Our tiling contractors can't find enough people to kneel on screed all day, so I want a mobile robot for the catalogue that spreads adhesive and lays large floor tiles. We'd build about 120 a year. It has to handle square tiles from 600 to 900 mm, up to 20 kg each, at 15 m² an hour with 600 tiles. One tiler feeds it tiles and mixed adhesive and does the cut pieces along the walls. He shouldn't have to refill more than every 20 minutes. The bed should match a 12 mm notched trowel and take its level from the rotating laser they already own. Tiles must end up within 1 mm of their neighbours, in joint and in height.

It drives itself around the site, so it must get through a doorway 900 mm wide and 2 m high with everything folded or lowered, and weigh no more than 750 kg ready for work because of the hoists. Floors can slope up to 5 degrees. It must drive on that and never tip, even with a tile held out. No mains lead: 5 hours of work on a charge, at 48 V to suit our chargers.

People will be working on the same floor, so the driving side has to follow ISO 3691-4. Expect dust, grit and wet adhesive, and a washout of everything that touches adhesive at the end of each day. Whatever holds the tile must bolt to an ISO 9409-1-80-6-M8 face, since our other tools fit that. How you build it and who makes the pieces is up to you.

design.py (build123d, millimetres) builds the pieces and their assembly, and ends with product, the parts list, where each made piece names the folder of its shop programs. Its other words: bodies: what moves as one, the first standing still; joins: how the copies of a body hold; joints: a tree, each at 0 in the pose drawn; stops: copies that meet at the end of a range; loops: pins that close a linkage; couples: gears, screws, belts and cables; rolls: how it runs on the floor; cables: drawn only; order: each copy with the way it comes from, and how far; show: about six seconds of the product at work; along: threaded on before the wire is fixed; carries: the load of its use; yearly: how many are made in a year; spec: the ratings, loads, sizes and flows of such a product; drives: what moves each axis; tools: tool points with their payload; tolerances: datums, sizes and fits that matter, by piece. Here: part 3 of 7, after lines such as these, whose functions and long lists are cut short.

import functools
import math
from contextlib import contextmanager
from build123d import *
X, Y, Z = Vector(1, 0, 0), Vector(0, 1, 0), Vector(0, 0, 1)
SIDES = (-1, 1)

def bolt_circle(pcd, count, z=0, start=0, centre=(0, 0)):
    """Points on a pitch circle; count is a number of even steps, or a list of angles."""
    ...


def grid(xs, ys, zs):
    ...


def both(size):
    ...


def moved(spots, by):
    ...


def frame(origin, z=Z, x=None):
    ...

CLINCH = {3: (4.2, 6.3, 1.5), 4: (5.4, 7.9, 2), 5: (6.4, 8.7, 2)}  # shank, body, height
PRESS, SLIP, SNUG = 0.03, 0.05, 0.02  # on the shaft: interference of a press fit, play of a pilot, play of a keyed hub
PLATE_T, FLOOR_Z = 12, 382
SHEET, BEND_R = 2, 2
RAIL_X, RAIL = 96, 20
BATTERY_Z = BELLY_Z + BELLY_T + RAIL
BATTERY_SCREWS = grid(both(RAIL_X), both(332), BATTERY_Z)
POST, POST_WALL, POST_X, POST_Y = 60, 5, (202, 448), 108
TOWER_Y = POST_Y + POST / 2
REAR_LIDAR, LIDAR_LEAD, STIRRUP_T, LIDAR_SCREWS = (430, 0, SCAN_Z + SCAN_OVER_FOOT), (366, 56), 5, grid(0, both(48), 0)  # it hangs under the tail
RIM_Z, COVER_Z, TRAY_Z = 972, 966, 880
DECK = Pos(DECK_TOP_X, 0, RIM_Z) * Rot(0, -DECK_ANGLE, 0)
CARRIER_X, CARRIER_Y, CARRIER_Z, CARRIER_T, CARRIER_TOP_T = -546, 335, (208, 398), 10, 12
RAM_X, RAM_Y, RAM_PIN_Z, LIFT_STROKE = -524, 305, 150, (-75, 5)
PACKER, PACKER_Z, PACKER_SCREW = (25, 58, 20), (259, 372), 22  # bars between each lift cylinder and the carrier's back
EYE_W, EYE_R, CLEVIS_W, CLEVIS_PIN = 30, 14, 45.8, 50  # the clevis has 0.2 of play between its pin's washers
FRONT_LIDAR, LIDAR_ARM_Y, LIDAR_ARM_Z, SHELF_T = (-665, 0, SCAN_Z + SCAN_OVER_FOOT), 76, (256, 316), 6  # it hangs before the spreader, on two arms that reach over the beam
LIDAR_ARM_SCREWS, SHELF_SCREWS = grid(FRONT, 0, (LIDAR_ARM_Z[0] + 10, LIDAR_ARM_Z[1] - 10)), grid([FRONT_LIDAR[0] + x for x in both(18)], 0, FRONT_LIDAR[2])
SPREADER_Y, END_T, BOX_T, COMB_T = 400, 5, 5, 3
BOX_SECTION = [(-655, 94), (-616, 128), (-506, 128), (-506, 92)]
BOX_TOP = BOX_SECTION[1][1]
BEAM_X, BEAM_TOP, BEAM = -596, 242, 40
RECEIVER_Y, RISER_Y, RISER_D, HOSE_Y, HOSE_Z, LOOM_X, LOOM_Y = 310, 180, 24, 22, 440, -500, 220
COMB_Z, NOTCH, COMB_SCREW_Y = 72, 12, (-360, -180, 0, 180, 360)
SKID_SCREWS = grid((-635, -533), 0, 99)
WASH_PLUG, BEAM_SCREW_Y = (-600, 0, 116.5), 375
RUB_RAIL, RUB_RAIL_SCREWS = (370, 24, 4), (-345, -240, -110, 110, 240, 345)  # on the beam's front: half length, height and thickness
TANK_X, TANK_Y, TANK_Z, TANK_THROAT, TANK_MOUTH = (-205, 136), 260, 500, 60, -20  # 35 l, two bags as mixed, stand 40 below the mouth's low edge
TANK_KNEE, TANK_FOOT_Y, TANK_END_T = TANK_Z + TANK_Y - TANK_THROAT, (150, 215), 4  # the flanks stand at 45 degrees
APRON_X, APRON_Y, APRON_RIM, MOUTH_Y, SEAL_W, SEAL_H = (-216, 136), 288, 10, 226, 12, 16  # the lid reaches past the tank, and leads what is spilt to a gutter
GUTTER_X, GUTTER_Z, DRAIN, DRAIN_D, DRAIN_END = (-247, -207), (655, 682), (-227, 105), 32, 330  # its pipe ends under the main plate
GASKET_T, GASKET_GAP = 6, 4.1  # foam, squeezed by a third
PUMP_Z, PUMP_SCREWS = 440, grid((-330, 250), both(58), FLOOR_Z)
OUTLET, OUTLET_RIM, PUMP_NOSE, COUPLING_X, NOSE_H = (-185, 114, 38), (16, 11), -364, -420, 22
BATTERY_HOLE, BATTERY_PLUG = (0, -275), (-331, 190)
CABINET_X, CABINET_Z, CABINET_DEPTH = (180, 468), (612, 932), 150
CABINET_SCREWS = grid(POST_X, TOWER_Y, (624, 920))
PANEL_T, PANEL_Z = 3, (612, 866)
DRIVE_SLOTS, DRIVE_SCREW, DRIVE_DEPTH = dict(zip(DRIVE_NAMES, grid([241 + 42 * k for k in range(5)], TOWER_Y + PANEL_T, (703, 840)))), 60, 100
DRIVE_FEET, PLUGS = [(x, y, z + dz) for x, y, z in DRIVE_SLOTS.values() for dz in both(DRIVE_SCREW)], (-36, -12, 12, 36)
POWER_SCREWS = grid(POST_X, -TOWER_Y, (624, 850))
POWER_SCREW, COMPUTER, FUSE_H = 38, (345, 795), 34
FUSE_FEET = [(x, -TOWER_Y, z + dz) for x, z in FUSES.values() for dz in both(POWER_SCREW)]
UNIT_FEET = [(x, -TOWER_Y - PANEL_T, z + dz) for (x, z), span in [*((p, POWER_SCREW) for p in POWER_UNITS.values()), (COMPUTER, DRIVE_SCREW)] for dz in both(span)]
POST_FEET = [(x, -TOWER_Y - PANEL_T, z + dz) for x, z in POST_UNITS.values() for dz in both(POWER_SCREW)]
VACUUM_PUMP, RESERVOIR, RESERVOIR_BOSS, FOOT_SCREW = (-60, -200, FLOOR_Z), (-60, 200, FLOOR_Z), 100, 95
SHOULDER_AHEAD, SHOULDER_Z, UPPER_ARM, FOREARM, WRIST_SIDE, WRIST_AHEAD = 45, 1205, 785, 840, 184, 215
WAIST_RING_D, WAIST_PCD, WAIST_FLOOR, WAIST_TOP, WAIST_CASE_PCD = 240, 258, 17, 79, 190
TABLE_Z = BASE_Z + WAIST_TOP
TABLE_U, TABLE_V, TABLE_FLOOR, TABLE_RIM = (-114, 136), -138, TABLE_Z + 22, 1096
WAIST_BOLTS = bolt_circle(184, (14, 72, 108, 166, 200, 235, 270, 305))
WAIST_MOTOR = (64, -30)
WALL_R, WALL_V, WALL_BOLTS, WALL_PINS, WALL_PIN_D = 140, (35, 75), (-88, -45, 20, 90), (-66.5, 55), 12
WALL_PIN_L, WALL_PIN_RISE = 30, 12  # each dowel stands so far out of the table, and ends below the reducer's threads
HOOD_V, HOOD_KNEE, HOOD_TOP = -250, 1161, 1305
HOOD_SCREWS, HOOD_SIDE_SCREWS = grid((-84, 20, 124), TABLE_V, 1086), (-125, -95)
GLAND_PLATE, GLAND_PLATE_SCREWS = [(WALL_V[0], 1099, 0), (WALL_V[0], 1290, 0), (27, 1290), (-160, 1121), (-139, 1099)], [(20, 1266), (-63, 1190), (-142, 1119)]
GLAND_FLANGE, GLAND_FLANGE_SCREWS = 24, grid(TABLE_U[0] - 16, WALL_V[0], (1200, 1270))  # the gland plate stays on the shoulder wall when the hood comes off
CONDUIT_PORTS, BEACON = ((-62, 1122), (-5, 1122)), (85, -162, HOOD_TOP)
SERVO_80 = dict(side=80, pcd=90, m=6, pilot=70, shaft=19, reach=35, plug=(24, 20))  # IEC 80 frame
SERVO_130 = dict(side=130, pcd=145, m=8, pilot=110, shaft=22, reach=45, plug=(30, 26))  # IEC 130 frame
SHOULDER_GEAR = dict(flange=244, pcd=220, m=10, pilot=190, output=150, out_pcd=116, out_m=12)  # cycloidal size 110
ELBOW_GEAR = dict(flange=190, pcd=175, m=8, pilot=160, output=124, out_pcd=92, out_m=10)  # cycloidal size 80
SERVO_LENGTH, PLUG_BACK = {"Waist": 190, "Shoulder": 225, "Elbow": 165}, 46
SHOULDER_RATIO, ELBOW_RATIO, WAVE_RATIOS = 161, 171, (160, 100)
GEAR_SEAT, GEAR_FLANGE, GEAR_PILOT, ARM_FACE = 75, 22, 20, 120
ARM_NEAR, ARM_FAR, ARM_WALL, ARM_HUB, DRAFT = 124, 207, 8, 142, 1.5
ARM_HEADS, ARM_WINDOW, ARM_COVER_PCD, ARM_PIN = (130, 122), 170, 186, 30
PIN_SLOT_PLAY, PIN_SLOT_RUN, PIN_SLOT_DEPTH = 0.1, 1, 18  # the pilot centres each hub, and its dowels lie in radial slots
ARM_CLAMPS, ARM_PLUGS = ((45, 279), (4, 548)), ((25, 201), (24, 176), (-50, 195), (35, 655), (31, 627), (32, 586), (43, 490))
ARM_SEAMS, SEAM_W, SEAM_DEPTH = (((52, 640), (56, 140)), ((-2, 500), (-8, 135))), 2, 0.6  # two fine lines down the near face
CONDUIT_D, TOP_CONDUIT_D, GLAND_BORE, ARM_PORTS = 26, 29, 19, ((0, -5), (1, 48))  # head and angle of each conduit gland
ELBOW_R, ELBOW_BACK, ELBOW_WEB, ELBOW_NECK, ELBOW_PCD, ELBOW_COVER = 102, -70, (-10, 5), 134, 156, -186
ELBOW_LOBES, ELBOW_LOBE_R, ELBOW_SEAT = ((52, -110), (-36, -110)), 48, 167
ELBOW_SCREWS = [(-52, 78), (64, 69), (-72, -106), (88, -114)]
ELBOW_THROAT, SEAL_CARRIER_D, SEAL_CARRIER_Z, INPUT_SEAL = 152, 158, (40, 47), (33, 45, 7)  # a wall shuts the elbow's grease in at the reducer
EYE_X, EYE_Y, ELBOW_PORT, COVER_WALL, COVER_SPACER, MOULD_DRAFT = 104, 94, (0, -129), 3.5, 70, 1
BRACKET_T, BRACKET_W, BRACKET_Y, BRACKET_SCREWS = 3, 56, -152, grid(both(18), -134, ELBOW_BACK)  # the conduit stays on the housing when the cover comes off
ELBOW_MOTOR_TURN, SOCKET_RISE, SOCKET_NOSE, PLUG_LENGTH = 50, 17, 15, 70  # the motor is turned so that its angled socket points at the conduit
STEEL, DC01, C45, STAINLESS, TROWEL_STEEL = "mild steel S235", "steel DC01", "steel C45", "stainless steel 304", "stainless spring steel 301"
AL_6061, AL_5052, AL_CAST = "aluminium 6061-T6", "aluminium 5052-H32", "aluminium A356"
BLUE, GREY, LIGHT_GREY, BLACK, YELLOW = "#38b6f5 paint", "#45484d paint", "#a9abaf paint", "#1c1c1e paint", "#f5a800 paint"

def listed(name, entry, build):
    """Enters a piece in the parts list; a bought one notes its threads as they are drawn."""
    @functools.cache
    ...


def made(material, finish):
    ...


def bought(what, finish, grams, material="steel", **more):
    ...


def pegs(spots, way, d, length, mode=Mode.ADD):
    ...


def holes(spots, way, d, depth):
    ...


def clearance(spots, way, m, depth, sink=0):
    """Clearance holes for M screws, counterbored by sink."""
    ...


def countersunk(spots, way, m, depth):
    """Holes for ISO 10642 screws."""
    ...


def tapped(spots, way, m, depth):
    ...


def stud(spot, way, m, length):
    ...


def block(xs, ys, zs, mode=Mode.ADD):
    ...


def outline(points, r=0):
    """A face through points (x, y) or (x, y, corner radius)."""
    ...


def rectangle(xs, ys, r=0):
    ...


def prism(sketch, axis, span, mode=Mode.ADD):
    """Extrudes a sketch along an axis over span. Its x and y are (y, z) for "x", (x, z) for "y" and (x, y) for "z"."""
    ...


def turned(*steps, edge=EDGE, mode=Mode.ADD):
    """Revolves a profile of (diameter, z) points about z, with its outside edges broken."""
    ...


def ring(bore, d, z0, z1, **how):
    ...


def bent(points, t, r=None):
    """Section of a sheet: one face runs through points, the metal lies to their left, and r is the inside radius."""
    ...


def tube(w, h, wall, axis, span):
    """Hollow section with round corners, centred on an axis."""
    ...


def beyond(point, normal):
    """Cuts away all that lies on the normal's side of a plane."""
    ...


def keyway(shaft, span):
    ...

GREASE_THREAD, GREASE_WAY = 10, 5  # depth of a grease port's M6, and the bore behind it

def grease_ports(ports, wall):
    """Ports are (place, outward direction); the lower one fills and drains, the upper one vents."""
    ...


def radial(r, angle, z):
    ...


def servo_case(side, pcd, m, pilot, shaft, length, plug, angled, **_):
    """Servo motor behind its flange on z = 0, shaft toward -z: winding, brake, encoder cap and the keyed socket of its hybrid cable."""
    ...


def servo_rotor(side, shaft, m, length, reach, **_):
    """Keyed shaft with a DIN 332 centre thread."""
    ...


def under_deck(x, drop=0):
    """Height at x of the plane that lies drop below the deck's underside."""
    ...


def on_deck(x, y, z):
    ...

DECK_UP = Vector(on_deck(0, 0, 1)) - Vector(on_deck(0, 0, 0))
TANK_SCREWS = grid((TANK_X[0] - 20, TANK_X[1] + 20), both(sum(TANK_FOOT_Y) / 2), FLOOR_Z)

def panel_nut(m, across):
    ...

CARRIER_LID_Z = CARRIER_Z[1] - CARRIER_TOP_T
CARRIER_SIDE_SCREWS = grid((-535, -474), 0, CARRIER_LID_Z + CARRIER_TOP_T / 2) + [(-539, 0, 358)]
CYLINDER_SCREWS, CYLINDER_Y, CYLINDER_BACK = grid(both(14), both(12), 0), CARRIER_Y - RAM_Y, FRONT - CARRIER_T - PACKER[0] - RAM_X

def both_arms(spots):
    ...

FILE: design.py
@made(AL_6061, "aluminium")
def make_lidar_shelf():
    x, _, foot = FRONT_LIDAR
    with BuildPart() as shelf:  # its countersunk screws find their place again after the spreader has been out
        prism(rectangle((x - 30, x + 30), both(LIDAR_ARM_Y + 9), 4), "z", (foot, foot + SHELF_T))
        countersunk(both_arms(SHELF_SCREWS), Z, 5, SHELF_T)
        tapped(moved(LIDAR_SCREWS, Vector(FRONT_LIDAR)), Z, 5, SHELF_T)
    return shelf.part


LIFT_CYLINDER = "electric screw cylinder 48 V 100 W, 5 mm lead, 80 stroke, 1 kN, guided, self-locking, with encoder"
RAM_D, PIN_WASHER_T = 36, 2


@bought(LIFT_CYLINDER, "aluminium", 2100, AL_6061)
def make_lift_cylinder():
    nose = CARRIER_Z[0] - CARRIER_LID_Z
    with BuildPart() as case:
        prism(rectangle((-21.5, CYLINDER_BACK), both(CYLINDER_Y), 2), "z", (nose - 1, 0))
        block((-28, CYLINDER_BACK), both(CYLINDER_Y), (nose - 22, nose - 1))
        holes([(0, 0, -16)], -Z, RAM_D + SLIP, 300)
        tapped(CYLINDER_SCREWS, -Z, 5, 9)
        tapped(grid(CYLINDER_BACK, both(PACKER_SCREW), [z - CARRIER_LID_Z for z in PACKER_Z]), -X, 6, 13)
        for side in SIDES:
            tapped(moved(CARRIER_SIDE_SCREWS[2:], Vector(-RAM_X, side * CYLINDER_Y, -CARRIER_LID_Z)), Y * -side, 5, 13)
    return case.part


@bought(LIFT_CYLINDER, "#2b2b2d paint", 700)
def make_lift_ram():
    with BuildPart() as ram:
        ring(0, RAM_D, 0, CARRIER_LID_Z - 16 - LIFT_STROKE[1] - RAM_PIN_Z)
        for side in SIDES:
            block((side * EYE_W / 2, side * RAM_D), both(RAM_D), (0, 24), Mode.SUBTRACT)
        pegs([(-EYE_W / 2, 0, 0)], X, 2 * EYE_R, EYE_W)
        holes([(-RAM_D, 0, 0)], X, 10, 2 * RAM_D)
    return ram.part


@bought("washer ISO 7089 M10, 20 x 2", "steel", 4)
def make_pin_washer():
    with BuildPart() as washer:
        ring(10.5, 20, 0, PIN_WASHER_T, edge=0)
    return washer.part


LUG_FLOOR, LUG_TOP, LUG_GAP, LUG_SLOT = RAM_PIN_Z - EYE_R - 1, RAM_PIN_Z + 15, EYE_W + 0.1, 12


def ram_lug(slot):
    """A clevis whose two cheeks, far apart on a close pin, keep the spreader from nodding."""
    block(both(CLEVIS_W / 2), both(20 + slot / 2), (BOX_TOP, LUG_TOP))
    block(both(LUG_GAP / 2), both(40), (LUG_FLOOR, LUG_TOP), Mode.SUBTRACT)
    with BuildSketch() as eye, Locations((0, RAM_PIN_Z)):
        SlotOverall(10 + slot, 10) if slot else Circle(5)
    prism(eye.sketch, "x", both(CLEVIS_W / 2), Mode.SUBTRACT)


@made(STAINLESS, "stainless steel")
def make_pivot_lug():
    with BuildPart() as lug:
        ram_lug(0)
    return lug.part


@made(STAINLESS, "stainless steel")
def make_slot_lug():
    with BuildPart() as lug:
        ram_lug(LUG_SLOT)
    return lug.part


BOX_Y = SPREADER_Y - END_T - COMB_T
SLOPE = (Vector(BOX_SECTION[0]) - Vector(BOX_SECTION[1])).normalized()
COMB = frame((BOX_SECTION[1][0], 0, BOX_TOP), (SLOPE.Y, 0, -SLOPE.X), (SLOPE.X, 0, SLOPE.Y))  # x runs down the front slope
COMB_SCREWS, REAR_COMB_SCREWS = grid(30, COMB_SCREW_Y, 0), grid(BOX_SECTION[2][0], COMB_SCREW_Y, 105)
PARTITION_Y, PARTITION_TAB = BOX_Y - 600, (-597, -528)  # leaves 600 of bed, from the far end on
PARTITION_SCREWS = grid((-585, -540), PARTITION_Y - 13, BOX_TOP - BOX_T)


@made(STAINLESS, "stainless steel")
def make_spreader_box():
    with BuildPart() as box:
        prism(bent(BOX_SECTION[::-1], BOX_T), "y", both(BOX_Y))
        holes(grid(BEAM_X, both(RISER_Y), BOX_TOP), -Z, RISER_D - 4, BOX_T)
        tapped([(COMB * Pos(p)).position for p in COMB_SCREWS], -COMB.z_axis.direction, 5, BOX_T)
        tapped(REAR_COMB_SCREWS, -X, 5, BOX_T)
        tapped(PARTITION_SCREWS, Z, 5, BOX_T)
    return box.part


@made(STAINLESS, "stainless steel")
def make_spreader_partition():
    """Shuts off the box's near end for 600 tiles; for wider ones it comes out, and its screws close their holes."""
    y, (left, right), roof, foot = PARTITION_Y, PARTITION_TAB, BOX_TOP - BOX_T, 1 - LIFT_STROKE[0]  # 1 over the floor when the lift is right down
    with BuildPart() as plate:
        prism(outline([(-612, roof - 0.5), (-616, 120.5), (-652, 89.2), (-659.5, 89.2), (-674.4, foot), (-506.5, foot), (-506.5, 91.5), (-511.5, 91.5), (-511.5, 118.5), (-515.5, roof - 0.5)]), "y", (y - COMB_T, y))
        block((left - 1.5, right + 1.5), (y - COMB_T, y), (roof - 8, roof), Mode.SUBTRACT)
        prism(bent([(y, roof - 12), (y, roof), (y - 24, roof)], COMB_T), "x", PARTITION_TAB)
        clearance(PARTITION_SCREWS, -Z, 5, COMB_T)
    return plate.part


@made(STAINLESS, "stainless steel")
def make_spreader_end():
    left, right = BEAM_X - BEAM / 2, BEAM_X + BEAM / 2
    with BuildPart() as plate:
        prism(outline([(-658, 91), (-506, 91), (-506, 169, 2), (right, 169, 2), (right, BEAM_TOP), (left, BEAM_TOP), (left, 140, 4), (-658, 104)]), "y", both(END_T / 2))
        tapped(moved(SKID_SCREWS, -Y * END_T / 2), Y, 5, END_T)
        tapped(moved([WASH_PLUG], -Y * END_T / 2), Y, 12, END_T)
    return plate.part


@bought("sealing plug M12, hexagon socket, with bonded seal", "stainless steel", 14, STAINLESS)
def make_wash_plug():
    with BuildPart() as plug:
        ring(0, 20, 0, 3, edge=0.8)
        stud((0, 0, 0), -Z, 12, 8)
        prism(outline([p[:2] for p in bolt_circle(7, 6)]), "z", (-1, 3), Mode.SUBTRACT)
    return plug.part


@made(TROWEL_STEEL, "stainless steel")
def make_side_comb():
    with BuildPart() as comb:
        block((-662, -504), both(COMB_T / 2), (90, 106))
        for k in range(6):
            block((-512 - 21 * k, -507 - 21 * k), both(COMB_T / 2), (COMB_Z, 90))
        clearance(moved(SKID_SCREWS, -Y * COMB_T / 2), Y, 5, COMB_T)
    return comb.part


@made(STAINLESS, "stainless steel")
def make_spreader_beam():
    with BuildPart() as beam:
        tube(BEAM, BEAM, 3, "y", both(BOX_Y))
        holes(grid(4, (-RECEIVER_Y, 0, RECEIVER_Y), BEAM / 2), -Z, 14.2, BEAM)
        holes(grid(0, both(RISER_Y), BEAM / 2), -Z, RISER_D + 0.5, BEAM)
        tapped(grid(0, both(BEAM_SCREW_Y), BEAM / 2), -Z, 5, 3)
        tapped(grid(-BEAM / 2, RUB_RAIL_SCREWS, 0), X, 6, 3)
    return beam.part


@made(STAINLESS, "stainless steel")
def make_rub_rail():
    half, high, thick = RUB_RAIL
    with BuildPart() as rail:
        prism(rectangle(both(half), both(high / 2), 6), "x", (-thick, 0))
        clearance(grid(0, RUB_RAIL_SCREWS, 0), -X, 6, thick)
    return rail.part


@made(STAINLESS, "stainless steel")
def make_beam_sleeve():
    with BuildPart() as sleeve:  # takes the pull of a screw through the beam
        ring(9, 14, -BEAM, 0, edge=0)
    return sleeve.part


@made(STAINLESS, "stainless steel")
def make_riser():
    with BuildPart() as pipe:
        ring(RISER_D - 4, RISER_D, BOX_TOP, BEAM_TOP + 22, edge=0)
    return pipe.part


def notches(x, depth):
    """Square comb notches across the spreader's width, in an edge at x."""
    with Locations((x, 0, 0)), GridLocations(1, 2 * NOTCH, 1, 32):
        Box(2 * depth, NOTCH, 4 * COMB_T, mode=Mode.SUBTRACT)


@made(TROWEL_STEEL, "stainless steel")
def make_front_comb():
    with BuildPart() as comb:
        tips = round((COMB_Z - BOX_TOP) / SLOPE.Y)  # level with those of the other combs
        block((16, tips), both(BOX_Y), (0, COMB_T))
        notches(tips, 1.5 * NOTCH)
        clearance(COMB_SCREWS, Z, 5, COMB_T)
    return comb.part


@made(TROWEL_STEEL, "#2b2b2d paint")
def make_rear_comb():
    with BuildPart() as comb:
        block((-12, REAR_COMB_SCREWS[0][2] - COMB_Z), both(BOX_Y), (0, COMB_T))
        notches(REAR_COMB_SCREWS[0][2] - COMB_Z, NOTCH)
        clearance(grid(0, COMB_SCREW_Y, 0), Z, 5, COMB_T)
    return comb.part


RECEIVER = "360 degree laser receiver 24 V 3 W, CAN"


@bought(RECEIVER, "aluminium", 500, AL_6061)
def make_receiver_frame():
    with BuildPart() as body:
        turned((0, 0), (38, 0), (38, 14), (76, 14), (76, 24), (40, 24), (40, 130), (72, 130), (72, 140), (58, 148), (0, 150), edge=1)
        for x, y, _ in bolt_circle(70, 4, 0, 75):
            pegs([(x, y, 24)], Z, 5, 106)
        tapped([(0, 0, 0)], Z, 8, 20)
    return body.part

@bought(RECEIVER, "#6f93a8 plastic", 250, "PC")
def make_receiver_window():
    with BuildPart() as window:
        ribs = [(65 - 1.6 * (k % 2), 30 + 2.35 * k) for k in range(41)]
        turned((40, 24), (63, 24), *ribs, (63, 130), (40, 130), edge=0)
    return window.part


@bought("comb vibrator 48 V 40 W", "#53758a paint", 1200, AL_6061)
def make_comb_vibrator():
    with BuildPart() as vibrator:
        turned((0, 0), (40, 0), (40, 10), (68, 10), (68, 24), (64, 24), (64, 96), (68, 96), (68, 110), (50, 122), (0, 122), edge=0)
        tapped([(0, 0, 0)], Z, 8, 20)
    return vibrator.part


@bought("motorised pinch valve DN20 24 V 10 W, with pipe clamp and hose coupling", "stainless steel", 900, STAINLESS)
def make_adhesive_valve():
    with BuildPart() as valve:
        turned((24, 0), (40, 0), (40, 18), (52, 22), (52, 80), (66, 82), (66, 98), (54, 104), (30, 104), (30, 120), (19, 120), (19, 22), (24, 22), edge=1)
        pegs([(-38, 14, 90)], -Y, 12, 44)
    return valve.part


# ---------------------------------------------------------------- Tank, pump and electrics
TANK_SECTION = [(-TANK_Y, RIM_Z), (-TANK_Y, TANK_KNEE), (-TANK_THROAT, TANK_Z), (TANK_THROAT, TANK_Z), (TANK_Y, TANK_KNEE), (TANK_Y, RIM_Z)]
TANK_DROP = 16
OUTLET_FLANGE = ((OUTLET[0] - OUTLET_RIM[0], OUTLET[1] + OUTLET_RIM[0]), both(OUTLET[2] + OUTLET_RIM[1]))


@made(STAINLESS, "stainless steel")
def make_tank_trough():
    with BuildPart() as trough:
        prism(bent(TANK_SECTION, SHEET), "x", (TANK_X[0] + SHEET, TANK_X[1] - SHEET))
        beyond(on_deck(0, 0, -TANK_DROP), DECK_UP)
        prism(rectangle(OUTLET[:2], both(OUTLET[2]), 8), "z", (TANK_Z, TANK_Z + SHEET), Mode.SUBTRACT)
    return trough.part


def tank_end(x, out, top):
    """End wall whose legs stand on folded feet."""
    line = [(x + out * 35, FLOOR_Z), (x - out * SHEET, FLOOR_Z), (x - out * SHEET, top)]
    prism(bent(line[::-out], TANK_END_T), "y", both(TANK_Y + 3))
    inner, outer = TANK_FOOT_Y
    half = [(0, TANK_Z - 4), (inner - 60, TANK_Z - 4), (inner, 430), (inner, FLOOR_Z), (outer, FLOOR_Z), (outer, 430), (TANK_Y + 3, TANK_KNEE - 30), (TANK_Y + 3, top)]
    prism(outline(half[1:] + [(-y, z) for y, z in half[:0:-1]]), "x", (x - 40, x + 40), Mode.INTERSECT)
    clearance([p for p in TANK_SCREWS if abs(p[0] - x) < 40], Z, 8, TANK_END_T)


@made(STAINLESS, "stainless steel")
def make_tank_front():
    with BuildPart() as wall:
        tank_end(TANK_X[0], -1, under_deck(TANK_X[0] - SHEET, TANK_DROP))
    return wall.part


@made(STAINLESS, "stainless steel")
def make_tank_rear():
    with BuildPart() as wall:
        tank_end(TANK_X[1], 1, under_deck(TANK_X[1] - SHEET, TANK_DROP))
    return wall.part


def up_the_slope(x):
    """Where the lid's underside passes x, measured along the deck."""
    return (DECK.inverse() * Pos(x, 0, under_deck(x, TANK_DROP))).position.X


LID_X, LID_Z = tuple(up_the_slope(x) for x in APRON_X), (-TANK_DROP, SHEET - TANK_DROP)
MOUTH_X = (up_the_slope(TANK_MOUTH), LID_X[1] - SEAL_W - 6)


def mouth(grown):
    return rectangle((MOUTH_X[0] - grown, MOUTH_X[1] + grown), both(MOUTH_Y + grown), 20 + grown)


@made(STAINLESS, "stainless steel")
def make_tank_lid():
    """The mouth takes a bucket or a hose when the deck is up; shut, the deck is its cover."""
    with BuildPart() as lid:
        block(LID_X, both(APRON_Y), LID_Z)
        prism(mouth(0), "z", LID_Z, Mode.SUBTRACT)
        holes([(MOUTH_X[1], TANK_Y - 10, LID_Z[0])], Z, 6.6, SHEET)  # air for what the pump draws off
    return lid.part


@bought(f"self-adhesive hollow seal {SEAL_W} x {SEAL_H}, soft EPDM, 10 N/m, as a frame", "black rubber", 110, "rubber EPDM")
def make_mouth_seal():
    foot, wall = LID_Z[1], 1.5
    with BuildPart() as seal:  # the deck squeezes it by 2
        for inset, mode in ((0, Mode.ADD), (wall, Mode.SUBTRACT)):
            prism(mouth(2 + SEAL_W - inset) - mouth(2 + inset), "z", (foot + inset, foot + SEAL_H - inset), mode)
    return seal.part


@made(STAINLESS, "stainless steel")
def make_tank_gutter():
    (front, back), (floor, top) = GUTTER_X, GUTTER_Z
    with BuildPart() as gutter:
        prism(bent([(front, top), (front, floor), (back, floor), (back, top)], SHEET), "y", both(APRON_Y))
        holes([(*DRAIN, floor)], Z, DRAIN_D - 4, SHEET)
    return gutter.part


@made(STAINLESS, "stainless steel")
def make_apron_cheek():
    """The rim along one side of the lid, and the end of the gutter."""
    (front, back), floor, end = GUTTER_X, GUTTER_Z[0], APRON_X[1]
    rim, hem = (lambda x: (x, under_deck(x, TANK_DROP - SHEET - APRON_RIM))), (lambda x: (x, under_deck(x, TANK_DROP + 8)))
    with BuildPart() as cheek:
        prism(outline([(front, floor), (back, floor), hem(back), hem(end), rim(end), rim(front)]), "y", both(SHEET / 2))
    return cheek.part


@made(STAINLESS, "stainless steel")
def make_drain_pipe():
    with BuildPart() as pipe:
        ring(DRAIN_D - 4, DRAIN_D, DRAIN_END, GUTTER_Z[0], edge=0)
    return pipe.part


PUMP = "progressive cavity mortar pump with feed auger and gear motor 48 V 400 W, 100 rpm, 10 l/min, with two hose couplings"


@bought(PUMP, "#6f7377 paint", 17000, "cast iron")
def make_pump():
    top = TANK_Z - GASKET_GAP - PUMP_Z
    with BuildPart() as pump:
        block((OUTLET[0] - 10, OUTLET[1] + 10), both(OUTLET[2] + 8), (-46, top))
        block(*OUTLET_FLANGE, (top - 6, top))
        pegs([(OUTLET[1], 0, 0)], X, 96, 220)
        pegs([(OUTLET[0], 0, 0)], -X, 72, 350 + OUTLET[0])
        prism(rectangle(both(HOSE_Y + 18), both(NOSE_H), 8), "x", (PUMP_NOSE - 16, -350))
        pegs(grid(COUPLING_X, both(HOSE_Y), 0), X, 30, PUMP_NOSE - COUPLING_X)
        for x in {p[0] for p in PUMP_SCREWS}:
            block((x - 15, x + 15), both(70), (FLOOR_Z - PUMP_Z, FLOOR_Z - PUMP_Z + 8))
            block((x - 15, x + 15), both(25), (FLOOR_Z - PUMP_Z, 0))
        block(OUTLET[:2], both(OUTLET[2]), (0, top), Mode.SUBTRACT)
        holes([(OUTLET[0], 0, 0)], X, 2 * OUTLET[2], OUTLET[1] - OUTLET[0])
        holes([(-372, 0, 0)], X, 30.1, 572)
        holes([(-372, 0, 0)], X, 42, 372 + OUTLET[0])  # the cavities between rotor and stator, as one plain way
        holes([(PUMP_NOSE, -HOSE_Y - 12, 0)], Y, 24, 2 * HOSE_Y + 24)
        holes(grid(COUPLING_X, both(HOSE_Y), 0), X, 19, PUMP_NOSE - COUPLING_X)
        clearance(moved(PUMP_SCREWS, -Z * PUMP_Z), Z, 8, 8)
        tapped([(PUMP_NOSE, HOSE_Y, NOSE_H)], -Z, 12, 14)
    return pump.part


@bought("pressure switch 6 bar with flush diaphragm for mortar, 2 NC contacts 24 V 1 A, M12 with bonded seal", "stainless steel", 150, STAINLESS)
def make_pressure_switch():
    with BuildPart() as switch:
        ring(0, 24, 0, 36, edge=1)
        stud((0, 0, 0), -Z, 12, 10)
    return switch.part


@bought(PUMP, "stainless steel", 2500, STAINLESS)
def make_pump_screw():
    with BuildPart() as rotor:
        pegs([(-335, 0, 0)], X, 30, 534.9)
        for k in range(16):  # feed paddles, along the tank's whole floor
            with Locations(Pos(OUTLET[0] + 14 + 18 * k, 0, 0) * Rot(90 * k, 0, 0) * Pos(0, 0, 22) * Rot(0, 0, 25)):
                Box(4, 26, 24)
    return rotor.part


@made("foam", "black rubber")
def make_pump_gasket():
    with BuildPart() as gasket:  # closed-cell EPDM, self-adhesive
        prism(rectangle(*OUTLET_FLANGE, 3), "z", (0, GASKET_T))
        prism(rectangle(OUTLET[:2], both(OUTLET[2]), 8), "z", (0, GASKET_T), Mode.SUBTRACT)
    return gasket.part


@bought("lithium-ion battery 48 V 180 Ah, in a steel case, with fuse, protection circuit and thermistor", "#2a2c30 paint", 80000)
def make_battery():
    with BuildPart() as pack:
        prism(rectangle(both(152), (0, 202), 6), "y", both(316))
        for side in SIDES:
            block(both(RAIL_X + 14), (side * 316, side * 346), (0, 5))
            pegs(grid(both(50), side * 316, 120), Y * side, 12, 30)
            pegs([(-56, side * 340, 120)], X, 14, 112)
        prism(Pos(0, BATTERY_PLUG[0]) * rectangle(both(26), both(16), 3), "z", (BATTERY_PLUG[1] - 44, BATTERY_PLUG[1]))  # keyed power socket, behind the left skirt
        clearance(moved(BATTERY_SCREWS, -Z * BATTERY_Z), Z, 8, 5)
    return pack.part


def on_feet(span, width, m):
    """Base strip of a bought unit, with a screw hole at each end of span along x."""
    prism(rectangle(both(span + 7), both(width / 2), 3), "z", (0, 3))
    clearance(grid(both(span), 0, 0), Z, m, 3)


@bought("diaphragm vacuum pump 24 V 90 W, 80 l/min, with water trap and membrane filter on its intake", "#6f7377 paint", 3200, AL_6061)
def make_vacuum_pump():
    with BuildPart() as pump:
        on_feet(FOOT_SCREW, 80, 5)
        pegs([(-80, 0, 42)], X, 80, 110)
        prism(rectangle((20, 82), both(42), 8), "z", (3, 100))
        pegs([(50, 0, 100)], Z, 12, 14)
    return pump.part


@bought("vacuum reservoir 1 l with check valve", "aluminium", 800, AL_6061)
def make_reservoir():
    with BuildPart() as vessel:
        on_feet(FOOT_SCREW, 60, 5)
        pegs([(-82, 0, 46)], X, 90, 164)
        pegs(grid(both(50), 0, 88), Z, 12, 16)
        pegs([(0, 0, 86)], Z, 24, RESERVOIR_BOSS - 86)
        tapped([(0, 0, RESERVOIR_BOSS)], -Z, 12, 12)
    return vessel.part


@bought("vacuum switch -0.5 bar, 2 contacts 24 V 1 A, M12 with bonded seal", "stainless steel", 120, STAINLESS)
def make_vacuum_switch():
    with BuildPart() as switch:
        ring(0, 24, 0, 36, edge=1)
        stud((0, 0, 0), -Z, 12, 10)
    return switch.part


@bought("safety lidar 24 V 7 W, 270 degrees, two OSSD outputs, switched field sets, scan data by Ethernet, IP65", YELLOW, 800, "PC")
def make_lidar():
    with BuildPart() as lidar:
        prism(rectangle(both(30), both(56), 3), "z", (0, 3))
        prism(rectangle(both(36), both(40), 8), "z", (0, 44))
        turned((0, 44), (58, 44), (68, 76), (0, 76))
        clearance(LIDAR_SCREWS, Z, 5, 3)
    return lidar.part


@made("galvanised steel DX51D", "zinc steel")
def make_cabinet():
    front, wall = TOWER_Y + CABINET_DEPTH, CABINET_Z
    with BuildPart() as box:
        prism(bent([(CABINET_X[0], front), (CABINET_X[0], TOWER_Y), (CABINET_X[1], TOWER_Y), (CABINET_X[1], front)], PANEL_T), "z", wall)
        clearance(CABINET_SCREWS, Y, 5, PANEL_T)
        holes(DRIVE_FEET, -Y, CLINCH[4][0], PANEL_T)
    return box.part


def cabinet_unit(plugs):
    """A book-shaped unit, 40 wide, with its plugs on the front."""
    on_feet(DRIVE_SCREW, 36, 4)
    block(both(52), both(19.5), (3, DRIVE_DEPTH))
    for x in plugs:
        block((x - 9, x + 9), both(8), (DRIVE_DEPTH, DRIVE_DEPTH + 12))


@bought("servo drive 48 V 60 A, 120 A peak, 24 V logic supply, EtherCAT, STO, safe position and speed by FSoE, brake output with release input", "#2a2c30 paint", 950, AL_6061)
def make_arm_drive():
    with BuildPart() as unit:
        cabinet_unit(PLUGS)
    return unit.part


@bought("two-axis servo drive 48 V 2 x 15 A, 45 A peak, 24 V logic supply, EtherCAT, STO, brake outputs with release input", "#2a2c30 paint", 750, AL_6061)
def make_twin_drive():
    with BuildPart() as unit:
        cabinet_unit(PLUGS)
    return unit.part


@bought("motion controller 24 V 15 W with EtherCAT, terminated CAN, radio, and eight 2 A outputs", "#b9bcc0 paint", 600, AL_6061)
def make_motion_controller():
    with BuildPart() as unit:
        cabinet_unit(PLUGS)
    return unit.part


@bought("fanless vision and navigation PC 24 V 45 W, six gigabit ports", "aluminium", 1100, AL_6061)
def make_vision_computer():
    with BuildPart() as unit:
        cabinet_unit(PLUGS[1:])
    return unit.part


@made("galvanised steel DX51D", "zinc steel")
def make_power_panel():
    with BuildPart() as panel:
        prism(rectangle((POST_X[0] - 26, POST_X[1] + 20), PANEL_Z, 4), "y", (-TOWER_Y - PANEL_T, -TOWER_Y))
        clearance(POWER_SCREWS + moved(POST_FEET, Y * PANEL_T), -Y, 5, PANEL_T)
        holes(UNIT_FEET + moved(FUSE_FEET, -Y * PANEL_T), Y, CLINCH[4][0], PANEL_T)
    return panel.part


@bought("fuse 58 V 125 A in a covered holder", "black plastic", 150, "PA6-GF30 V0")
def make_main_fuse():
    with BuildPart() as unit:
        on_feet(POWER_SCREW, 30, 4)
        prism(rectangle(both(31), both(15), 3), "z", (3, FUSE_H))
    return unit.part


@bought("covered fuse block 58 V: 40 A charger, 15 A converter, 3 A tool, 2 A wrist logic, 2 A brake release; 25 A wrist bus, 5 A vibrators; with minus bar", "black plastic", 170, "PA6-GF30 V0")
def make_branch_fuses():
    with BuildPart() as unit:
        on_feet(POWER_SCREW, 44, 4)
        prism(rectangle(both(31), both(22), 3), "z", (3, FUSE_H))
    return unit.part


@bought("DC contactor 48 V 200 A, coil 24 V, with mirror contact, precharge and terminal cover", "black plastic", 430, "PA6-GF30 V0")
def make_contactor():
    with BuildPart() as unit:
        on_feet(POWER_SCREW, 24, 4)
        ring(0, 56, 0, 56, edge=2)
        prism(rectangle(both(23), both(11), 5), "z", (56, 70))
    return unit.part


@bought("DC converter 48 V to 24 V 20 A, with fused outputs", "aluminium", 620, AL_6061)
def make_converter():
    with BuildPart() as unit:
        on_feet(POWER_SCREW, 66, 4)
        block(both(31), both(33), (3, 50))
        with Locations((0, 0, 50)), GridLocations(1, 10, 1, 6):
            Box(62, 6, 24, mode=Mode.SUBTRACT)
    return unit.part


@bought("two-channel safety controller 24 V 10 W, 36 safe inputs, 12 safe outputs, two safe relay outputs 60 V 3 A, FSoE master with safe kinematics", YELLOW, 480, "PC-ABS V0")
def make_safety_controller():
    with BuildPart() as unit:
        on_feet(POWER_SCREW, 68, 4)
        block(both(31), both(34), (3, 80))
    return unit.part


@bought("soft-start DC motor controller 24 V 10 A, 25 A peak, with logic input", "#2a2c30 paint", 160, AL_6061)
def make_pump_starter():
    with BuildPart() as unit:
        on_feet(POWER_SCREW, 36, 5)
        block(both(31), both(18), (3, 50))
    return unit.part


@bought("brake release unit 48 V to 24 V 4 A and 48 V 1 A, with protected buffer battery and signal contact", "#b9bcc0 paint", 650, AL_6061)
def make_release_unit():
    with BuildPart() as unit:
        on_feet(POWER_SCREW, 48, 5)
        block(both(31), both(24), (3, 80))
    return unit.part


# ---------------------------------------------------------------- Waist and turret
WAIST_FILL = radial(WAIST_RING_D / 2, 90, 44)  # on the far side, level with the floor of the grease room
WAIST_VENT = radial(WAIST_RING_D / 2 + 2, math.degrees(math.atan2(*WAIST_MOTOR[::-1])), TABLE_Z + 8)  # from the input gear's bore
SHOULDER_PORTS = [radial(WALL_R, angle, GEAR_SEAT - GEAR_PILOT + 1) for angle in (-30, 90)]  # into the gap before the reducer's input face


@made(AL_6061, "chrome")
def make_waist_ring():
    top = WAIST_TOP - 3
    with BuildPart() as cup:
        turned((60, -5), (100 - SLIP, -5), (100 - SLIP, 0), (275, 0), (275, 10), (WAIST_RING_D + 2, 10), (WAIST_RING_D + 2, 24), (WAIST_RING_D, 24), (WAIST_RING_D, top), (223, top), (223, WAIST_FLOOR), (60, WAIST_FLOOR))
        clearance(bolt_circle(WAIST_PCD, 12, 10, 15), -Z, 8, 10)
        clearance(bolt_circle(WAIST_CASE_PCD, 8), Z, 8, WAIST_FLOOR, 9)
        grease_ports([WAIST_FILL], 9)
    return cup.part


WAIST_REDUCER = "hollow cycloidal reducer size 50, 120:1, with angular contact main bearings"
INPUT_D, INPUT_WEB = 30, 14


@bought(WAIST_REDUCER, "steel", 6500)
def make_waist_reducer_case():
    with BuildPart() as case:
        turned((50, WAIST_FLOOR), (223 - SLIP, WAIST_FLOOR), (223 - SLIP, 65), (205.1, 65), (205.1, 40), (50, 40))
        tapped(bolt_circle(WAIST_CASE_PCD, 8, WAIST_FLOOR), Z, 8, 18)
        holes([WAIST_FILL[0]], -WAIST_FILL[1], GREASE_WAY, 20)
    return case.part


@bought(WAIST_REDUCER, "steel", 7300)
def make_waist_reducer_output():
    with BuildPart() as output:
        turned((50, 40.1), (205, 40.1), (205, WAIST_TOP), (60, WAIST_TOP), (60, WAIST_TOP - 5), (50, WAIST_TOP - 5))
        tapped(moved(WAIST_BOLTS, Z * WAIST_TOP), -Z, 8, 18)
        holes([(*WAIST_MOTOR, WAIST_TOP)], -Z, INPUT_D + 0.2, 36)
    return output.part


def input_gear(motor, length, socket):
    """A reducer's input gear, from z = 0 down, with a socket for the motor's keyed shaft and a seat for its draw bolt."""
    shaft = motor["shaft"]
    turned((0, -length), (shaft + 11, -length), (shaft + 11, 0), (shaft, 0), (shaft, -socket), (0, -socket))
    keyway(shaft, (-socket, 0))
    clearance([(0, 0, -length)], Z, motor["m"], length - socket, length - socket - INPUT_WEB)


@bought(WAIST_REDUCER, "steel", 200)
def make_waist_input_gear():
    with BuildPart() as gear:
        input_gear(SERVO_80, 50, 30)
    return gear.part


@bought("lip seal of the hollow reducer size 50, NBR", "black rubber", 45, "rubber NBR")
def make_waist_seal():
    with BuildPart() as seal:
        turned((204.4, 0), (223.3, 0), (223.3, 8), (219, 8), (219, 3), (204.4, 3), edge=0)
    return seal.part


WAIST_MOTOR_SCREWS = bolt_circle(SERVO_80["pcd"], 4, TABLE_FLOOR, 45, WAIST_MOTOR)
WALL_SCREWS, WALL_DOWELS = grid(WALL_BOLTS, sum(WALL_V) / 2, TABLE_Z), grid(WALL_PINS, sum(WALL_V) / 2, TABLE_FLOOR)


@bought("zeroing pin 14 x 30 with M8 stud", "blackened steel", 40)
def make_zeroing_pin():
    with BuildPart() as pin:  # parked in the arm's base plate
        ring(0, 14, 0, 30, edge=1)
        stud((0, 0, 0), -Z, 8, 12)
    return pin.part


@made(AL_6061, GREY)
def make_turret_table():
    rim, r = outline([(TABLE_U[0], TABLE_V, 3), (TABLE_U[1], TABLE_V, 3), (TABLE_U[1], WALL_V[0] - 0.5), (TABLE_U[0], WALL_V[0] - 0.5)]), WAIST_RING_D / 2 + 2
    with BuildSketch() as floor:
        Circle(r)
        add(rim)
        fillet([v for v in floor.vertices() if abs(math.hypot(v.X, v.Y) - r) < 0.01 and abs(v.Y) > 1], 11)
    with BuildPart() as table:
        pegs([(0, 0, TABLE_Z)], Z, 2 * r, TABLE_FLOOR - TABLE_Z)
        prism(floor.sketch, "z", (TABLE_FLOOR - 6, TABLE_FLOOR))
        prism(rim, "z", (TABLE_FLOOR, TABLE_RIM))
        prism(rectangle((TABLE_U[0] + 10, TABLE_U[1] - 10), (TABLE_V + 12, WALL_V[1]), 11), "z", (TABLE_FLOOR, TABLE_RIM), Mode.SUBTRACT)
        pegs([(0, 0, TABLE_Z)], -Z, 60 - SLIP, 4)
        holes([(0, 0, TABLE_Z - 4)], Z, 50, 40)
        holes([(*WAIST_MOTOR, TABLE_Z)], Z, INPUT_D + 4, 40)
        holes([(*WAIST_MOTOR, TABLE_FLOOR)], -Z, SERVO_80["pilot"], 4)
        tapped(WAIST_MOTOR_SCREWS, -Z, 6, 16)
        clearance(moved(WAIST_BOLTS, Z * TABLE_FLOOR), -Z, 8, TABLE_FLOOR - TABLE_Z, 9)
        clearance(WALL_SCREWS, Z, 10, TABLE_FLOOR - TABLE_Z, 11)
        holes(WALL_DOWELS, -Z, WALL_PIN_D, TABLE_FLOOR - TABLE_Z)  # the reamer goes through these into the wall
        grease_ports([WAIST_VENT], r - math.hypot(*WAIST_MOTOR))
        tapped(HOOD_SCREWS, Y, 5, 12)
        for u, way in zip(TABLE_U, (X, -X)):
            tapped(grid(u, HOOD_SIDE_SCREWS, HOOD_SCREWS[0][2]), way, 5, 12)
    return table.part


def servo(size, name, rating, grams, angled=False):
    """The case and the rotor of a servo motor, as two pieces."""
    length = SERVO_LENGTH[name]

    def case():
        with BuildPart() as motor:
            servo_case(length=length, angled=angled, **size)
        return motor.part

    def rotor():
        with BuildPart() as shaft:
            servo_rotor(length=length, **size)
        return shaft.part
    entry = {"bought": f"servo motor 48 V {rating} with shaft oil seal, spring brake and safety-rated 17-bit multi-turn encoder", "material": "steel"}
    return listed(f"{name} motor", {**entry, "finish": "black paint", "grams": 0.75 * grams}, case), listed(f"{name} motor rotor", {**entry, "finish": "steel", "grams": 0.25 * grams}, rotor)


make_waist_motor, make_waist_motor_rotor = servo(SERVO_80, "Waist", "1 kW 3.2 N m", 4000)
make_shoulder_motor, make_shoulder_motor_rotor = servo(SERVO_130, "Shoulder", "1.8 kW 11.5 N m", 11500)
make_elbow_motor, make_elbow_motor_rotor = servo(SERVO_130, "Elbow", "850 W 5.4 N m", 7500, angled=True)


@bought("hybrid motor plug M23 x 1, keyed, straight, for a 12 cable", "zinc steel", 130, "zinc")
def make_motor_plug():
    with BuildPart() as plug:
        turned((0, 0), (28, 0), (28, 20), (26, 20), (26, PLUG_LENGTH - 14), (20, PLUG_LENGTH - 12), (20, PLUG_LENGTH), (0, PLUG_LENGTH))
        tapped([(0, 0, 0)], Z, 23, 12)
    return plug.part


def cycloidal(size, name, what, motor, reach, grams):
    """Case, output and input gear of a solid cycloidal reducer, its flange on GEAR_SEAT."""
    low, high, entry = GEAR_SEAT - GEAR_PILOT + 1, GEAR_SEAT + GEAR_FLANGE, {"bought": f"cycloidal reducer {what}, with angular contact main bearings and lip seal", "finish": "steel", "material": "steel"}
    body, inside, shaft = size["pilot"] - SLIP, size["pilot"] - 16, motor["shaft"]

    def case():
        with BuildPart() as part:
            turned((size["output"] + 0.1, low), (body, low), (body, GEAR_SEAT), (size["flange"], GEAR_SEAT), (size["flange"], high), (body, high), (body, ARM_FACE - 6), (size["output"] + 0.1, ARM_FACE - 6),
                   (size["output"] + 0.1, high), (inside + 0.1, high), (inside + 0.1, GEAR_SEAT), (size["output"] + 0.1, GEAR_SEAT))
            clearance(bolt_circle(size["pcd"], 12, high, 15), -Z, size["m"], GEAR_FLANGE)
        return part.part

    def output():
        with BuildPart() as part:
            turned((shaft + 11.2, low), (size["output"], low), (size["output"], GEAR_SEAT + 0.1), (inside, GEAR_SEAT + 0.1), (inside, high - 0.1), (size["output"], high - 0.1), (size["output"], ARM_FACE),
                   (50 - SLIP, ARM_FACE), (50 - SLIP, ARM_FACE + 5), (0, ARM_FACE + 5), (0, ARM_FACE - 10), (shaft + 11.2, ARM_FACE - 10))
            tapped(bolt_circle(size["out_pcd"], 8, ARM_FACE, 22.5), -Z, size["out_m"], 24)
            holes(bolt_circle(size["out_pcd"], 2, ARM_FACE), -Z, size["out_m"] - SNUG, 14)  # dowels
        return part.part

    def gear():
        with BuildPart() as part:
            input_gear(motor, *reach)
        return part.part
    return [listed(f"{name} {piece}", {**entry, "grams": share * grams}, build) for piece, share, build in (("reducer case", 0.46, case), ("reducer output", 0.52, output), ("input gear", 0.02, gear))]


make_shoulder_reducer_case, make_shoulder_reducer_output, make_shoulder_input_gear = cycloidal(SHOULDER_GEAR, "Shoulder", f"size 110, {SHOULDER_RATIO}:1, 1499 N m at 5 rpm", SERVO_130, (68, 40), 17400)
make_elbow_reducer_case, make_elbow_reducer_output, make_elbow_input_gear = cycloidal(ELBOW_GEAR, "Elbow", f"size 80, {ELBOW_RATIO}:1", SERVO_130, (113, 40), 9300)


def in_wall(spots):
    """Points of the turret, as the shoulder's frame has them."""
    return [(-u - SHOULDER_AHEAD, z - SHOULDER_Z, v) for u, v, z in spots]


@made(AL_6061, GREY)
def make_shoulder_wall():
    (back, foot, _), (_, top, _) = in_wall([(TABLE_U[1], 0, TABLE_FLOOR), (0, 0, HOOD_TOP - SHEET - 1)])
    with BuildSketch() as face:
        Circle(WALL_R)
        add(outline([(0, foot), (back + 30, foot), (back, foot + 30), (back, top), (0, top)]))  # closes the hood
        fillet([v for v in face.vertices() if abs(v.Y - top) < 0.01 and v.X > back + 1], 11)
    with BuildPart() as wall:
        prism(face.sketch, "z", WALL_V)
        block(both(200), (foot - 30, foot), WALL_V, Mode.SUBTRACT)
        prism(rectangle((back - 20, -WALL_R - 4), (foot + 62, top + 20), 12), "z", (WALL_V[0] + 10, WALL_V[1]), Mode.SUBTRACT)
        holes([(0, 0, GEAR_SEAT)], -Z, SHOULDER_GEAR["pilot"], GEAR_PILOT + 2)
        holes([(0, 0, WALL_V[0])], Z, SERVO_130["pilot"], 40)
        tapped(bolt_circle(SHOULDER_GEAR["pcd"], 12, GEAR_SEAT, 15), -Z, 10, 30)
        tapped(bolt_circle(SERVO_130["pcd"], 4, WALL_V[0], 45), Z, 8, 18)
        tapped([(x, foot, z) for x, _, z in in_wall(WALL_SCREWS)], Y, 10, 25)
        holes(in_wall(WALL_DOWELS), Y, WALL_PIN_D, WALL_PIN_RISE + 2)
        tapped(in_wall(GLAND_FLANGE_SCREWS), Z, 5, 12)
        grease_ports(SHOULDER_PORTS, WALL_R - SHOULDER_GEAR["pilot"] / 2 + 1)
    return wall.part


HOOD_FOOT = (TABLE_V - SHEET, TABLE_FLOOR + 1)
HOOD_LINE = [(WALL_V[0] - 0.5, HOOD_TOP), (HOOD_V, HOOD_TOP), (HOOD_V, HOOD_KNEE), (HOOD_FOOT[0], TABLE_RIM + 2), HOOD_FOOT]


@made(DC01, GREY)
def make_turret_hood():
    with BuildPart() as hood:
        prism(bent(HOOD_LINE, SHEET), "x", TABLE_U)
        clearance(HOOD_SCREWS, -Y, 5, SHEET)
        holes([BEACON], -Z, 22.5, SHEET)
    return hood.part


def hood_side(u):
    prism(outline([HOOD_LINE[0], (*HOOD_LINE[1], 4), (*HOOD_LINE[2], 4), *HOOD_LINE[3:], (HOOD_LINE[0][0], HOOD_FOOT[1])]), "x", (u, u + SHEET))
    clearance(grid(u, HOOD_SIDE_SCREWS, HOOD_SCREWS[0][2]), X, 5, SHEET)


@made(DC01, GREY)
def make_hood_front():
    with BuildPart() as side:
        hood_side(TABLE_U[0] - SHEET)
        v, z = CONDUIT_PORTS[0]
        prism(rectangle((v - 24, WALL_V[1]), (z - 22, z + 22), 6), "x", (TABLE_U[0] - SHEET, TABLE_U[0]), Mode.SUBTRACT)  # slides past the gland nuts
        holes([(TABLE_U[0], v, z) for v, z in GLAND_PLATE_SCREWS], -X, CLINCH[5][0], SHEET)
    return side.part


GLAND_FACE = TABLE_U[0] - 2 * SHEET


@made(DC01, GREY)
def make_gland_plate():
    with BuildPart() as plate:
        back, heights = GLAND_FACE + SHEET, [p[1] for p in GLAND_PLATE]
        prism(bent([(back, HOOD_V), (back, WALL_V[0]), (back - GLAND_FLANGE, WALL_V[0])], SHEET), "z", (min(heights), max(heights)))
        prism(outline(GLAND_PLATE, 3), "x", (back - GLAND_FLANGE, back), Mode.INTERSECT)
        clearance(GLAND_FLANGE_SCREWS, -Y, 5, SHEET)
        holes([(GLAND_FACE, v, z) for v, z in CONDUIT_PORTS], X, 25.5, SHEET)
        clearance([(GLAND_FACE, v, z) for v, z in GLAND_PLATE_SCREWS], X, 5, SHEET)
    return plate.part


@made(DC01, GREY)
def make_hood_rear():
    with BuildPart() as side:
        hood_side(TABLE_U[1])
    return side.part


BEACON_UNIT = "LED dome beacon 24 V 3 W, 22 mm"


@bought(BEACON_UNIT, "black plastic", 70, "PC")
def make_beacon_base():
    with BuildPart() as base:
        ring(0, 66, 0, 22)
        stud((0, 0, 0), -Z, 22, 14)
    return base.part


@bought(BEACON_UNIT, "#eeeeee plastic", 30, "PC")
def make_beacon_dome():
    with BuildPart() as dome:
        with Locations((0, 0, 24)):
            Sphere(32, 0, 90, align=None)
        pegs([(0, 0, 22)], Z, 64, 2)
    return dome.part


@bought("conduit elbow M25 x 1.5, 19 bore", "black plastic", 45, "PA6")
def make_conduit_elbow():
    with BuildPart() as fitting:
        stud((0, 0, 0), -Z, 25, 10)
        pegs([(0, 0, 0)], Z, 36, 6)
        pegs([(38, 0, 34)], X, 36, 16)
        for d, start, mode in ((32, 4, Mode.ADD), (GLAND_BORE, -10, Mode.SUBTRACT)):
            with BuildLine(Plane.XZ) as path:
                FilletPolyline((0, start), (0, 34), (52, 34), radius=20)
            with BuildSketch(Plane.XY.offset(start)):
                Circle(d / 2)
            sweep(path=path.wire(), mode=mode)
        holes([(54, 0, 34)], -X, CONDUIT_D + 1, 14)
    return fitting.part


@bought("gland nut M25 x 1.5", "black plastic", 5, "PA6")
def make_gland_nut():
    with BuildPart() as nut:
        panel_nut(25, 36)
    return nut.part


def conduit_gland(conduit_d):
    stud((0, 0, 0), -Z, 25, 11)
    ring(0, conduit_d + 12, 0, 24, edge=2)
    holes([(0, 0, 24)], -Z, conduit_d + 1, 18)
    holes([(0, 0, -11)], Z, GLAND_BORE, 30)


@bought(f"conduit gland M25 x 1.5 for {CONDUIT_D} conduit", "black plastic", 30, "PA6")
def make_conduit_gland():
    with BuildPart() as gland:
        conduit_gland(CONDUIT_D)
    return gland.part


@bought(f"conduit gland M25 x 1.5 for {TOP_CONDUIT_D} conduit", "black plastic", 35, "PA6")
def make_large_conduit_gland():
    with BuildPart() as gland:
        conduit_gland(TOP_CONDUIT_D)
    return gland.part


# ---------------------------------------------------------------- Upper arm
def arm_outline(inset):
    """The upper arm from the side: two round heads, a beam that widens toward the elbow, and a flare behind it."""
    low, high = (r - inset for r in ARM_HEADS)
    with BuildSketch(mode=Mode.PRIVATE) as sketch:
        Circle(low)
        with Locations((0, UPPER_ARM)):
            Circle(high)
        add(outline([(86 - inset, 0), (high - 3, UPPER_ARM), (inset - 118, UPPER_ARM - 40), (inset - 70, 420), (inset - 96, 0)]))
        fillet([v for v in sketch.vertices() if 50 < v.Y < 150 or abs(v.Y - 420) < 1], 30 + inset)
    return sketch.sketch


def arm_loft(inset, z0, z1, bevel):
    """Drafted from the far side, and bevelled at the near one."""
    return Solid.make_loft([Pos(0, 0, z) * arm_outline(inset + more + (ARM_FAR - z) * math.tan(math.radians(DRAFT))).wire() for z, more in ((z0, bevel), (z0 + bevel, 0), (z1, 0))], True)


def flare(drop):
    """Takes the bevel off the flare's near edge."""
    add(frame((-70, 420, ARM_NEAR + drop), Z, Vector(22, 365, 0)) * Rot(22, 0, 0) * Solid.make_box(400, 120, 80, Plane((-10, -20, -80))), mode=Mode.SUBTRACT)


ARM_AXES = ((0, SHOULDER_GEAR), (UPPER_ARM, ELBOW_GEAR))
ARM_COVER_SCREWS = bolt_circle(ARM_COVER_PCD, 6, 0, 30)
CLAMP_SCREWS = [(x + dx, y, ARM_NEAR) for x, y in ARM_CLAMPS for dx in both(27)]


def arm_port(head, angle):
    """Place and outward direction of a gland in one of the heads."""
    out = Vector(math.cos(math.radians(angle)), math.sin(math.radians(angle)), 0)
    return Vector(0, head * UPPER_ARM, 168) + out * ARM_HEADS[head], out


def upper_arm_room(stock=0):
    """A closed box, stiff in torsion; its core is borne through a window at each hub."""
    with BuildPart() as room:
        add(arm_loft(ARM_WALL, ARM_NEAR + ARM_WALL, ARM_FAR - ARM_WALL, 4))
        flare(ARM_WALL + 1)
        for y, size in ARM_AXES:
            add(Solid.make_cone(size["output"] / 2 + 15, size["output"] / 2 + 4 - stock / 2, ARM_HUB + stock - ARM_FACE, Plane((0, y, ARM_FACE))), mode=Mode.SUBTRACT)
            pegs([(0, y, ARM_FAR - ARM_WALL)], Z, ARM_WINDOW, ARM_WALL)
    return room.part


def upper_arm_body(stock=0):
    with BuildPart() as arm:
        add(arm_loft(0, ARM_NEAR, ARM_FAR, 3))
        flare(0)
        for start, end in ([Vector(*p, ARM_NEAR) for p in seam] for seam in ARM_SEAMS):
            extrude(Plane(start, x_dir=Z.cross(end - start), z_dir=end - start) * outline([(-SEAM_W, -SEAM_DEPTH), (SEAM_W, -SEAM_DEPTH), (0, SEAM_DEPTH)]), (end - start).length, dir=end - start, mode=Mode.SUBTRACT)
        for y, size in ARM_AXES:
            add(Solid.make_cone(size["output"] / 2 + 6 - stock / 5, size["output"] / 2 + 10, 20 + stock, Plane((0, y, ARM_FACE - stock))))
    return arm.part


@made(AL_CAST, GREY)
def make_upper_arm():
    with BuildPart() as arm:
        add(upper_arm_body())
        add(upper_arm_room(), mode=Mode.SUBTRACT)
        for y, size in ARM_AXES:
            holes([(0, y, ARM_FACE)], Z, 50, 6)
            clearance(bolt_circle(size["out_pcd"], 8, ARM_FACE, 22.5, (0, y)), Z, size["out_m"], ARM_HUB - ARM_FACE)
            with BuildSketch(Plane.XY.offset(ARM_FACE)), Locations(*bolt_circle(size["out_pcd"], 2, 0, 0, (0, y))):
                SlotCenterToCenter(PIN_SLOT_RUN, size["out_m"] + PIN_SLOT_PLAY)  # dowels
            extrude(amount=PIN_SLOT_DEPTH, mode=Mode.SUBTRACT)
            tapped(moved(ARM_COVER_SCREWS, Vector(0, y, ARM_FAR)), -Z, 4, ARM_WALL)
        tapped(CLAMP_SCREWS + [(x, y, ARM_NEAR) for x, y in ARM_PLUGS], Z, 5, ARM_WALL)
        for port in ARM_PORTS:
            spot, out = arm_port(*port)
            tapped([spot], -out, 25, 14)
    return arm.part


@made(AL_5052, GREY)
def make_arm_cover():
    with BuildPart() as cover:
        pegs([(0, 0, 0)], Z, ARM_COVER_PCD + 16, SHEET)
        clearance(ARM_COVER_SCREWS, Z, 4, SHEET)
    return cover.part

@bought("saddle clip for 26 conduit", "stainless steel", 14, STAINLESS)
def make_saddle_clip():
    r = CONDUIT_D / 2 + 1.5
    with BuildPart() as clip:
        prism(outline([(-33, 0), (33, 0), (33, 1.5), (r + 1.5, 1.5), (r + 1.5, 2 * r + 3.5, r + 1.4), (-r - 1.5, 2 * r + 3.5, r + 1.4), (-r - 1.5, 1.5), (-33, 1.5)]), "y", both(5))
        prism(outline([(-r, 0), (r, 0), (r, 2 * r + 2, r - 0.1), (-r, 2 * r + 2, r - 0.1)]), "y", both(5), Mode.SUBTRACT)
        clearance(grid(both(27), 0, 0), Z, 5, 1.5)
    return clip.part


# ---------------------------------------------------------------- Elbow and forearm
def elbow_outline(inset):
    """The elbow cover from the side: round about the axis, with a lobe for the motor's plugs."""
    circles = [(Vector(0, 0), ELBOW_R + 2 - inset), *((Vector(c), ELBOW_LOBE_R - inset) for c in ELBOW_LOBES[::-1])]
    touch = []
    for (a, ra), (b, rb) in zip(circles, circles[1:] + circles[:1]):
        along = (b - a).normalized()
        lean = (ra - rb) / (b - a).length
        out = along * lean + along.cross(Z) * math.sqrt(1 - lean ** 2)
        touch.append((a + out * ra, b + out * rb, Z.cross(out)))
    edges = [Edge.make_line(p, q) for p, q, _ in touch] + [Edge.make_tangent_arc(q, along, p) for (_, q, along), (p, _, _) in zip(touch, touch[1:] + touch[:1])]
    return Face(Wire(edges))


def along_neck(*steps, mode=Mode.ADD, way=-X):
    """Revolves (diameter, distance) points about a neck's axis."""
    with BuildPart(mode=Mode.PRIVATE) as neck:
        turned(*steps, edge=0)
    add(frame((0, 0, 0), way, Y) * neck.part, mode=mode)


ELBOW_PORTS = [radial(ELBOW_R, angle, SEAL_CARRIER_Z[1] + 4.5) for angle in (-90, 90)]


@functools.cache
def elbow_body(stock=0):
    with BuildPart() as body:
        ring(0, 2 * ELBOW_R, ELBOW_BACK, GEAR_SEAT + stock, edge=0)
        with BuildPart(mode=Mode.PRIVATE) as lobe:
            prism(elbow_outline(2.5), "z", (ELBOW_BACK - stock, ELBOW_BACK + 24))
            beyond((0, 0, ELBOW_BACK + 20), (0, -math.tan(math.radians(DRAFT)), 1))
        add(lobe.part)
        along_neck((0, 0), (134, 0), (134, 76), (139, 104), (180, ELBOW_NECK - 14), (180, ELBOW_NECK + stock), (0, ELBOW_NECK + stock), way=X)
        add(Solid.make_cone(15, 13, 34 + stock, Plane((EYE_X, EYE_Y - 34, 0), z_dir=Y)))
    return body.part


@functools.cache
def elbow_room(past=0):
    """The hollow of the elbow housing; past is how far it runs out at its three mouths."""
    low, high = ELBOW_WEB
    with BuildPart() as room:
        turned((0, ELBOW_BACK - past), (186, ELBOW_BACK - past), (186, low - 8), (172, low - 2.5), (SERVO_130["pilot"] - 5, low - 2.5), (SERVO_130["pilot"] - 5, high),
               (172, high), (186, high + 8), (186, SEAL_CARRIER_Z[0] - 18), (ELBOW_THROAT, SEAL_CARRIER_Z[0] - 3), (ELBOW_THROAT, GEAR_SEAT + past), (0, GEAR_SEAT + past), edge=0)
        with BuildPart(mode=Mode.PRIVATE) as neck:
            along_neck((0, 0), (116, 0), (116, 80), (121, 104), (130, 114), (130, ELBOW_NECK + past), (0, ELBOW_NECK + past), way=X)
            ring(0, 2 * ELBOW_R, -100, 100, mode=Mode.SUBTRACT)
        add(neck.part)
        pegs([(80, 0, -36)], X, 36, 36)
        pegs([(x, y, ELBOW_BACK - past) for x, y in ELBOW_SCREWS[:2]], Z, 18, low + past - ELBOW_BACK, Mode.SUBTRACT)
    return room.part


@made(AL_CAST, GREY)
def make_elbow_housing():
    with BuildPart() as housing:
        add(elbow_body())
        add(elbow_room(), mode=Mode.SUBTRACT)
        holes([(0, 0, SEAL_CARRIER_Z[1])], Z, ELBOW_GEAR["pilot"], GEAR_SEAT - SEAL_CARRIER_Z[1])
        holes([(0, 0, SEAL_CARRIER_Z[0])], Z, SEAL_CARRIER_D, GEAR_SEAT - SEAL_CARRIER_Z[0])
        grease_ports(ELBOW_PORTS, ELBOW_R - ELBOW_GEAR["pilot"] / 2 + 1)
        holes([(0, 0, GEAR_SEAT)], Z, 2 * ELBOW_R + 16, 30)
        holes([(0, 0, ELBOW_BACK)], -Z, 2 * ELBOW_R + 16, 30)
        holes([(0, 0, ELBOW_WEB[0])], -Z, ELBOW_SEAT, 3)
        holes([(0, 0, ELBOW_WEB[0])], Z, SERVO_130["pilot"], 20)
        holes([(ELBOW_NECK, 0, 0)], -X, 134, 5)
        tapped(bolt_circle(ELBOW_GEAR["pcd"], 12, GEAR_SEAT, 15), -Z, 8, 20)
        tapped(bolt_circle(SERVO_130["pcd"], 4, ELBOW_WEB[0], 45 - ELBOW_MOTOR_TURN), Z, 8, ELBOW_WEB[1] - ELBOW_WEB[0])
        tapped([(x, y, ELBOW_BACK) for x, y in ELBOW_SCREWS] + BRACKET_SCREWS, Z, 5, 16)
        tapped([(ELBOW_NECK, y, z) for y, z, _ in bolt_circle(ELBOW_PCD, 12, 0, 15)], -X, 6, 16)
        tapped([(EYE_X, EYE_Y, 0)], -Y, 8, 18)
    return housing.part


@made(AL_6061, "aluminium")
def make_seal_carrier():
    (low, high), (_, seat, _), rim = SEAL_CARRIER_Z, INPUT_SEAL, SEAL_CARRIER_D - SLIP
    with BuildPart() as disc:
        turned((seat - 6, low - 2), (rim - 8, low - 2), (rim - 8, low), (rim, low), (rim, high), (seat, high), (seat, low), (seat - 6, low))
    return disc.part


@bought("rotary shaft seal 33 x 45 x 7, NBR", "black rubber", 9, "rubber NBR")
def make_input_seal():
    shaft, seat, width = INPUT_SEAL
    with BuildPart() as seal:  # its lip runs on the input gear's ground shank
        turned((shaft - 0.4, 0), (seat + 0.2, 0), (seat + 0.2, width), (seat - 4, width), (seat - 4, 2.5), (shaft - 0.4, 2.5), edge=0.4)
    return seal.part
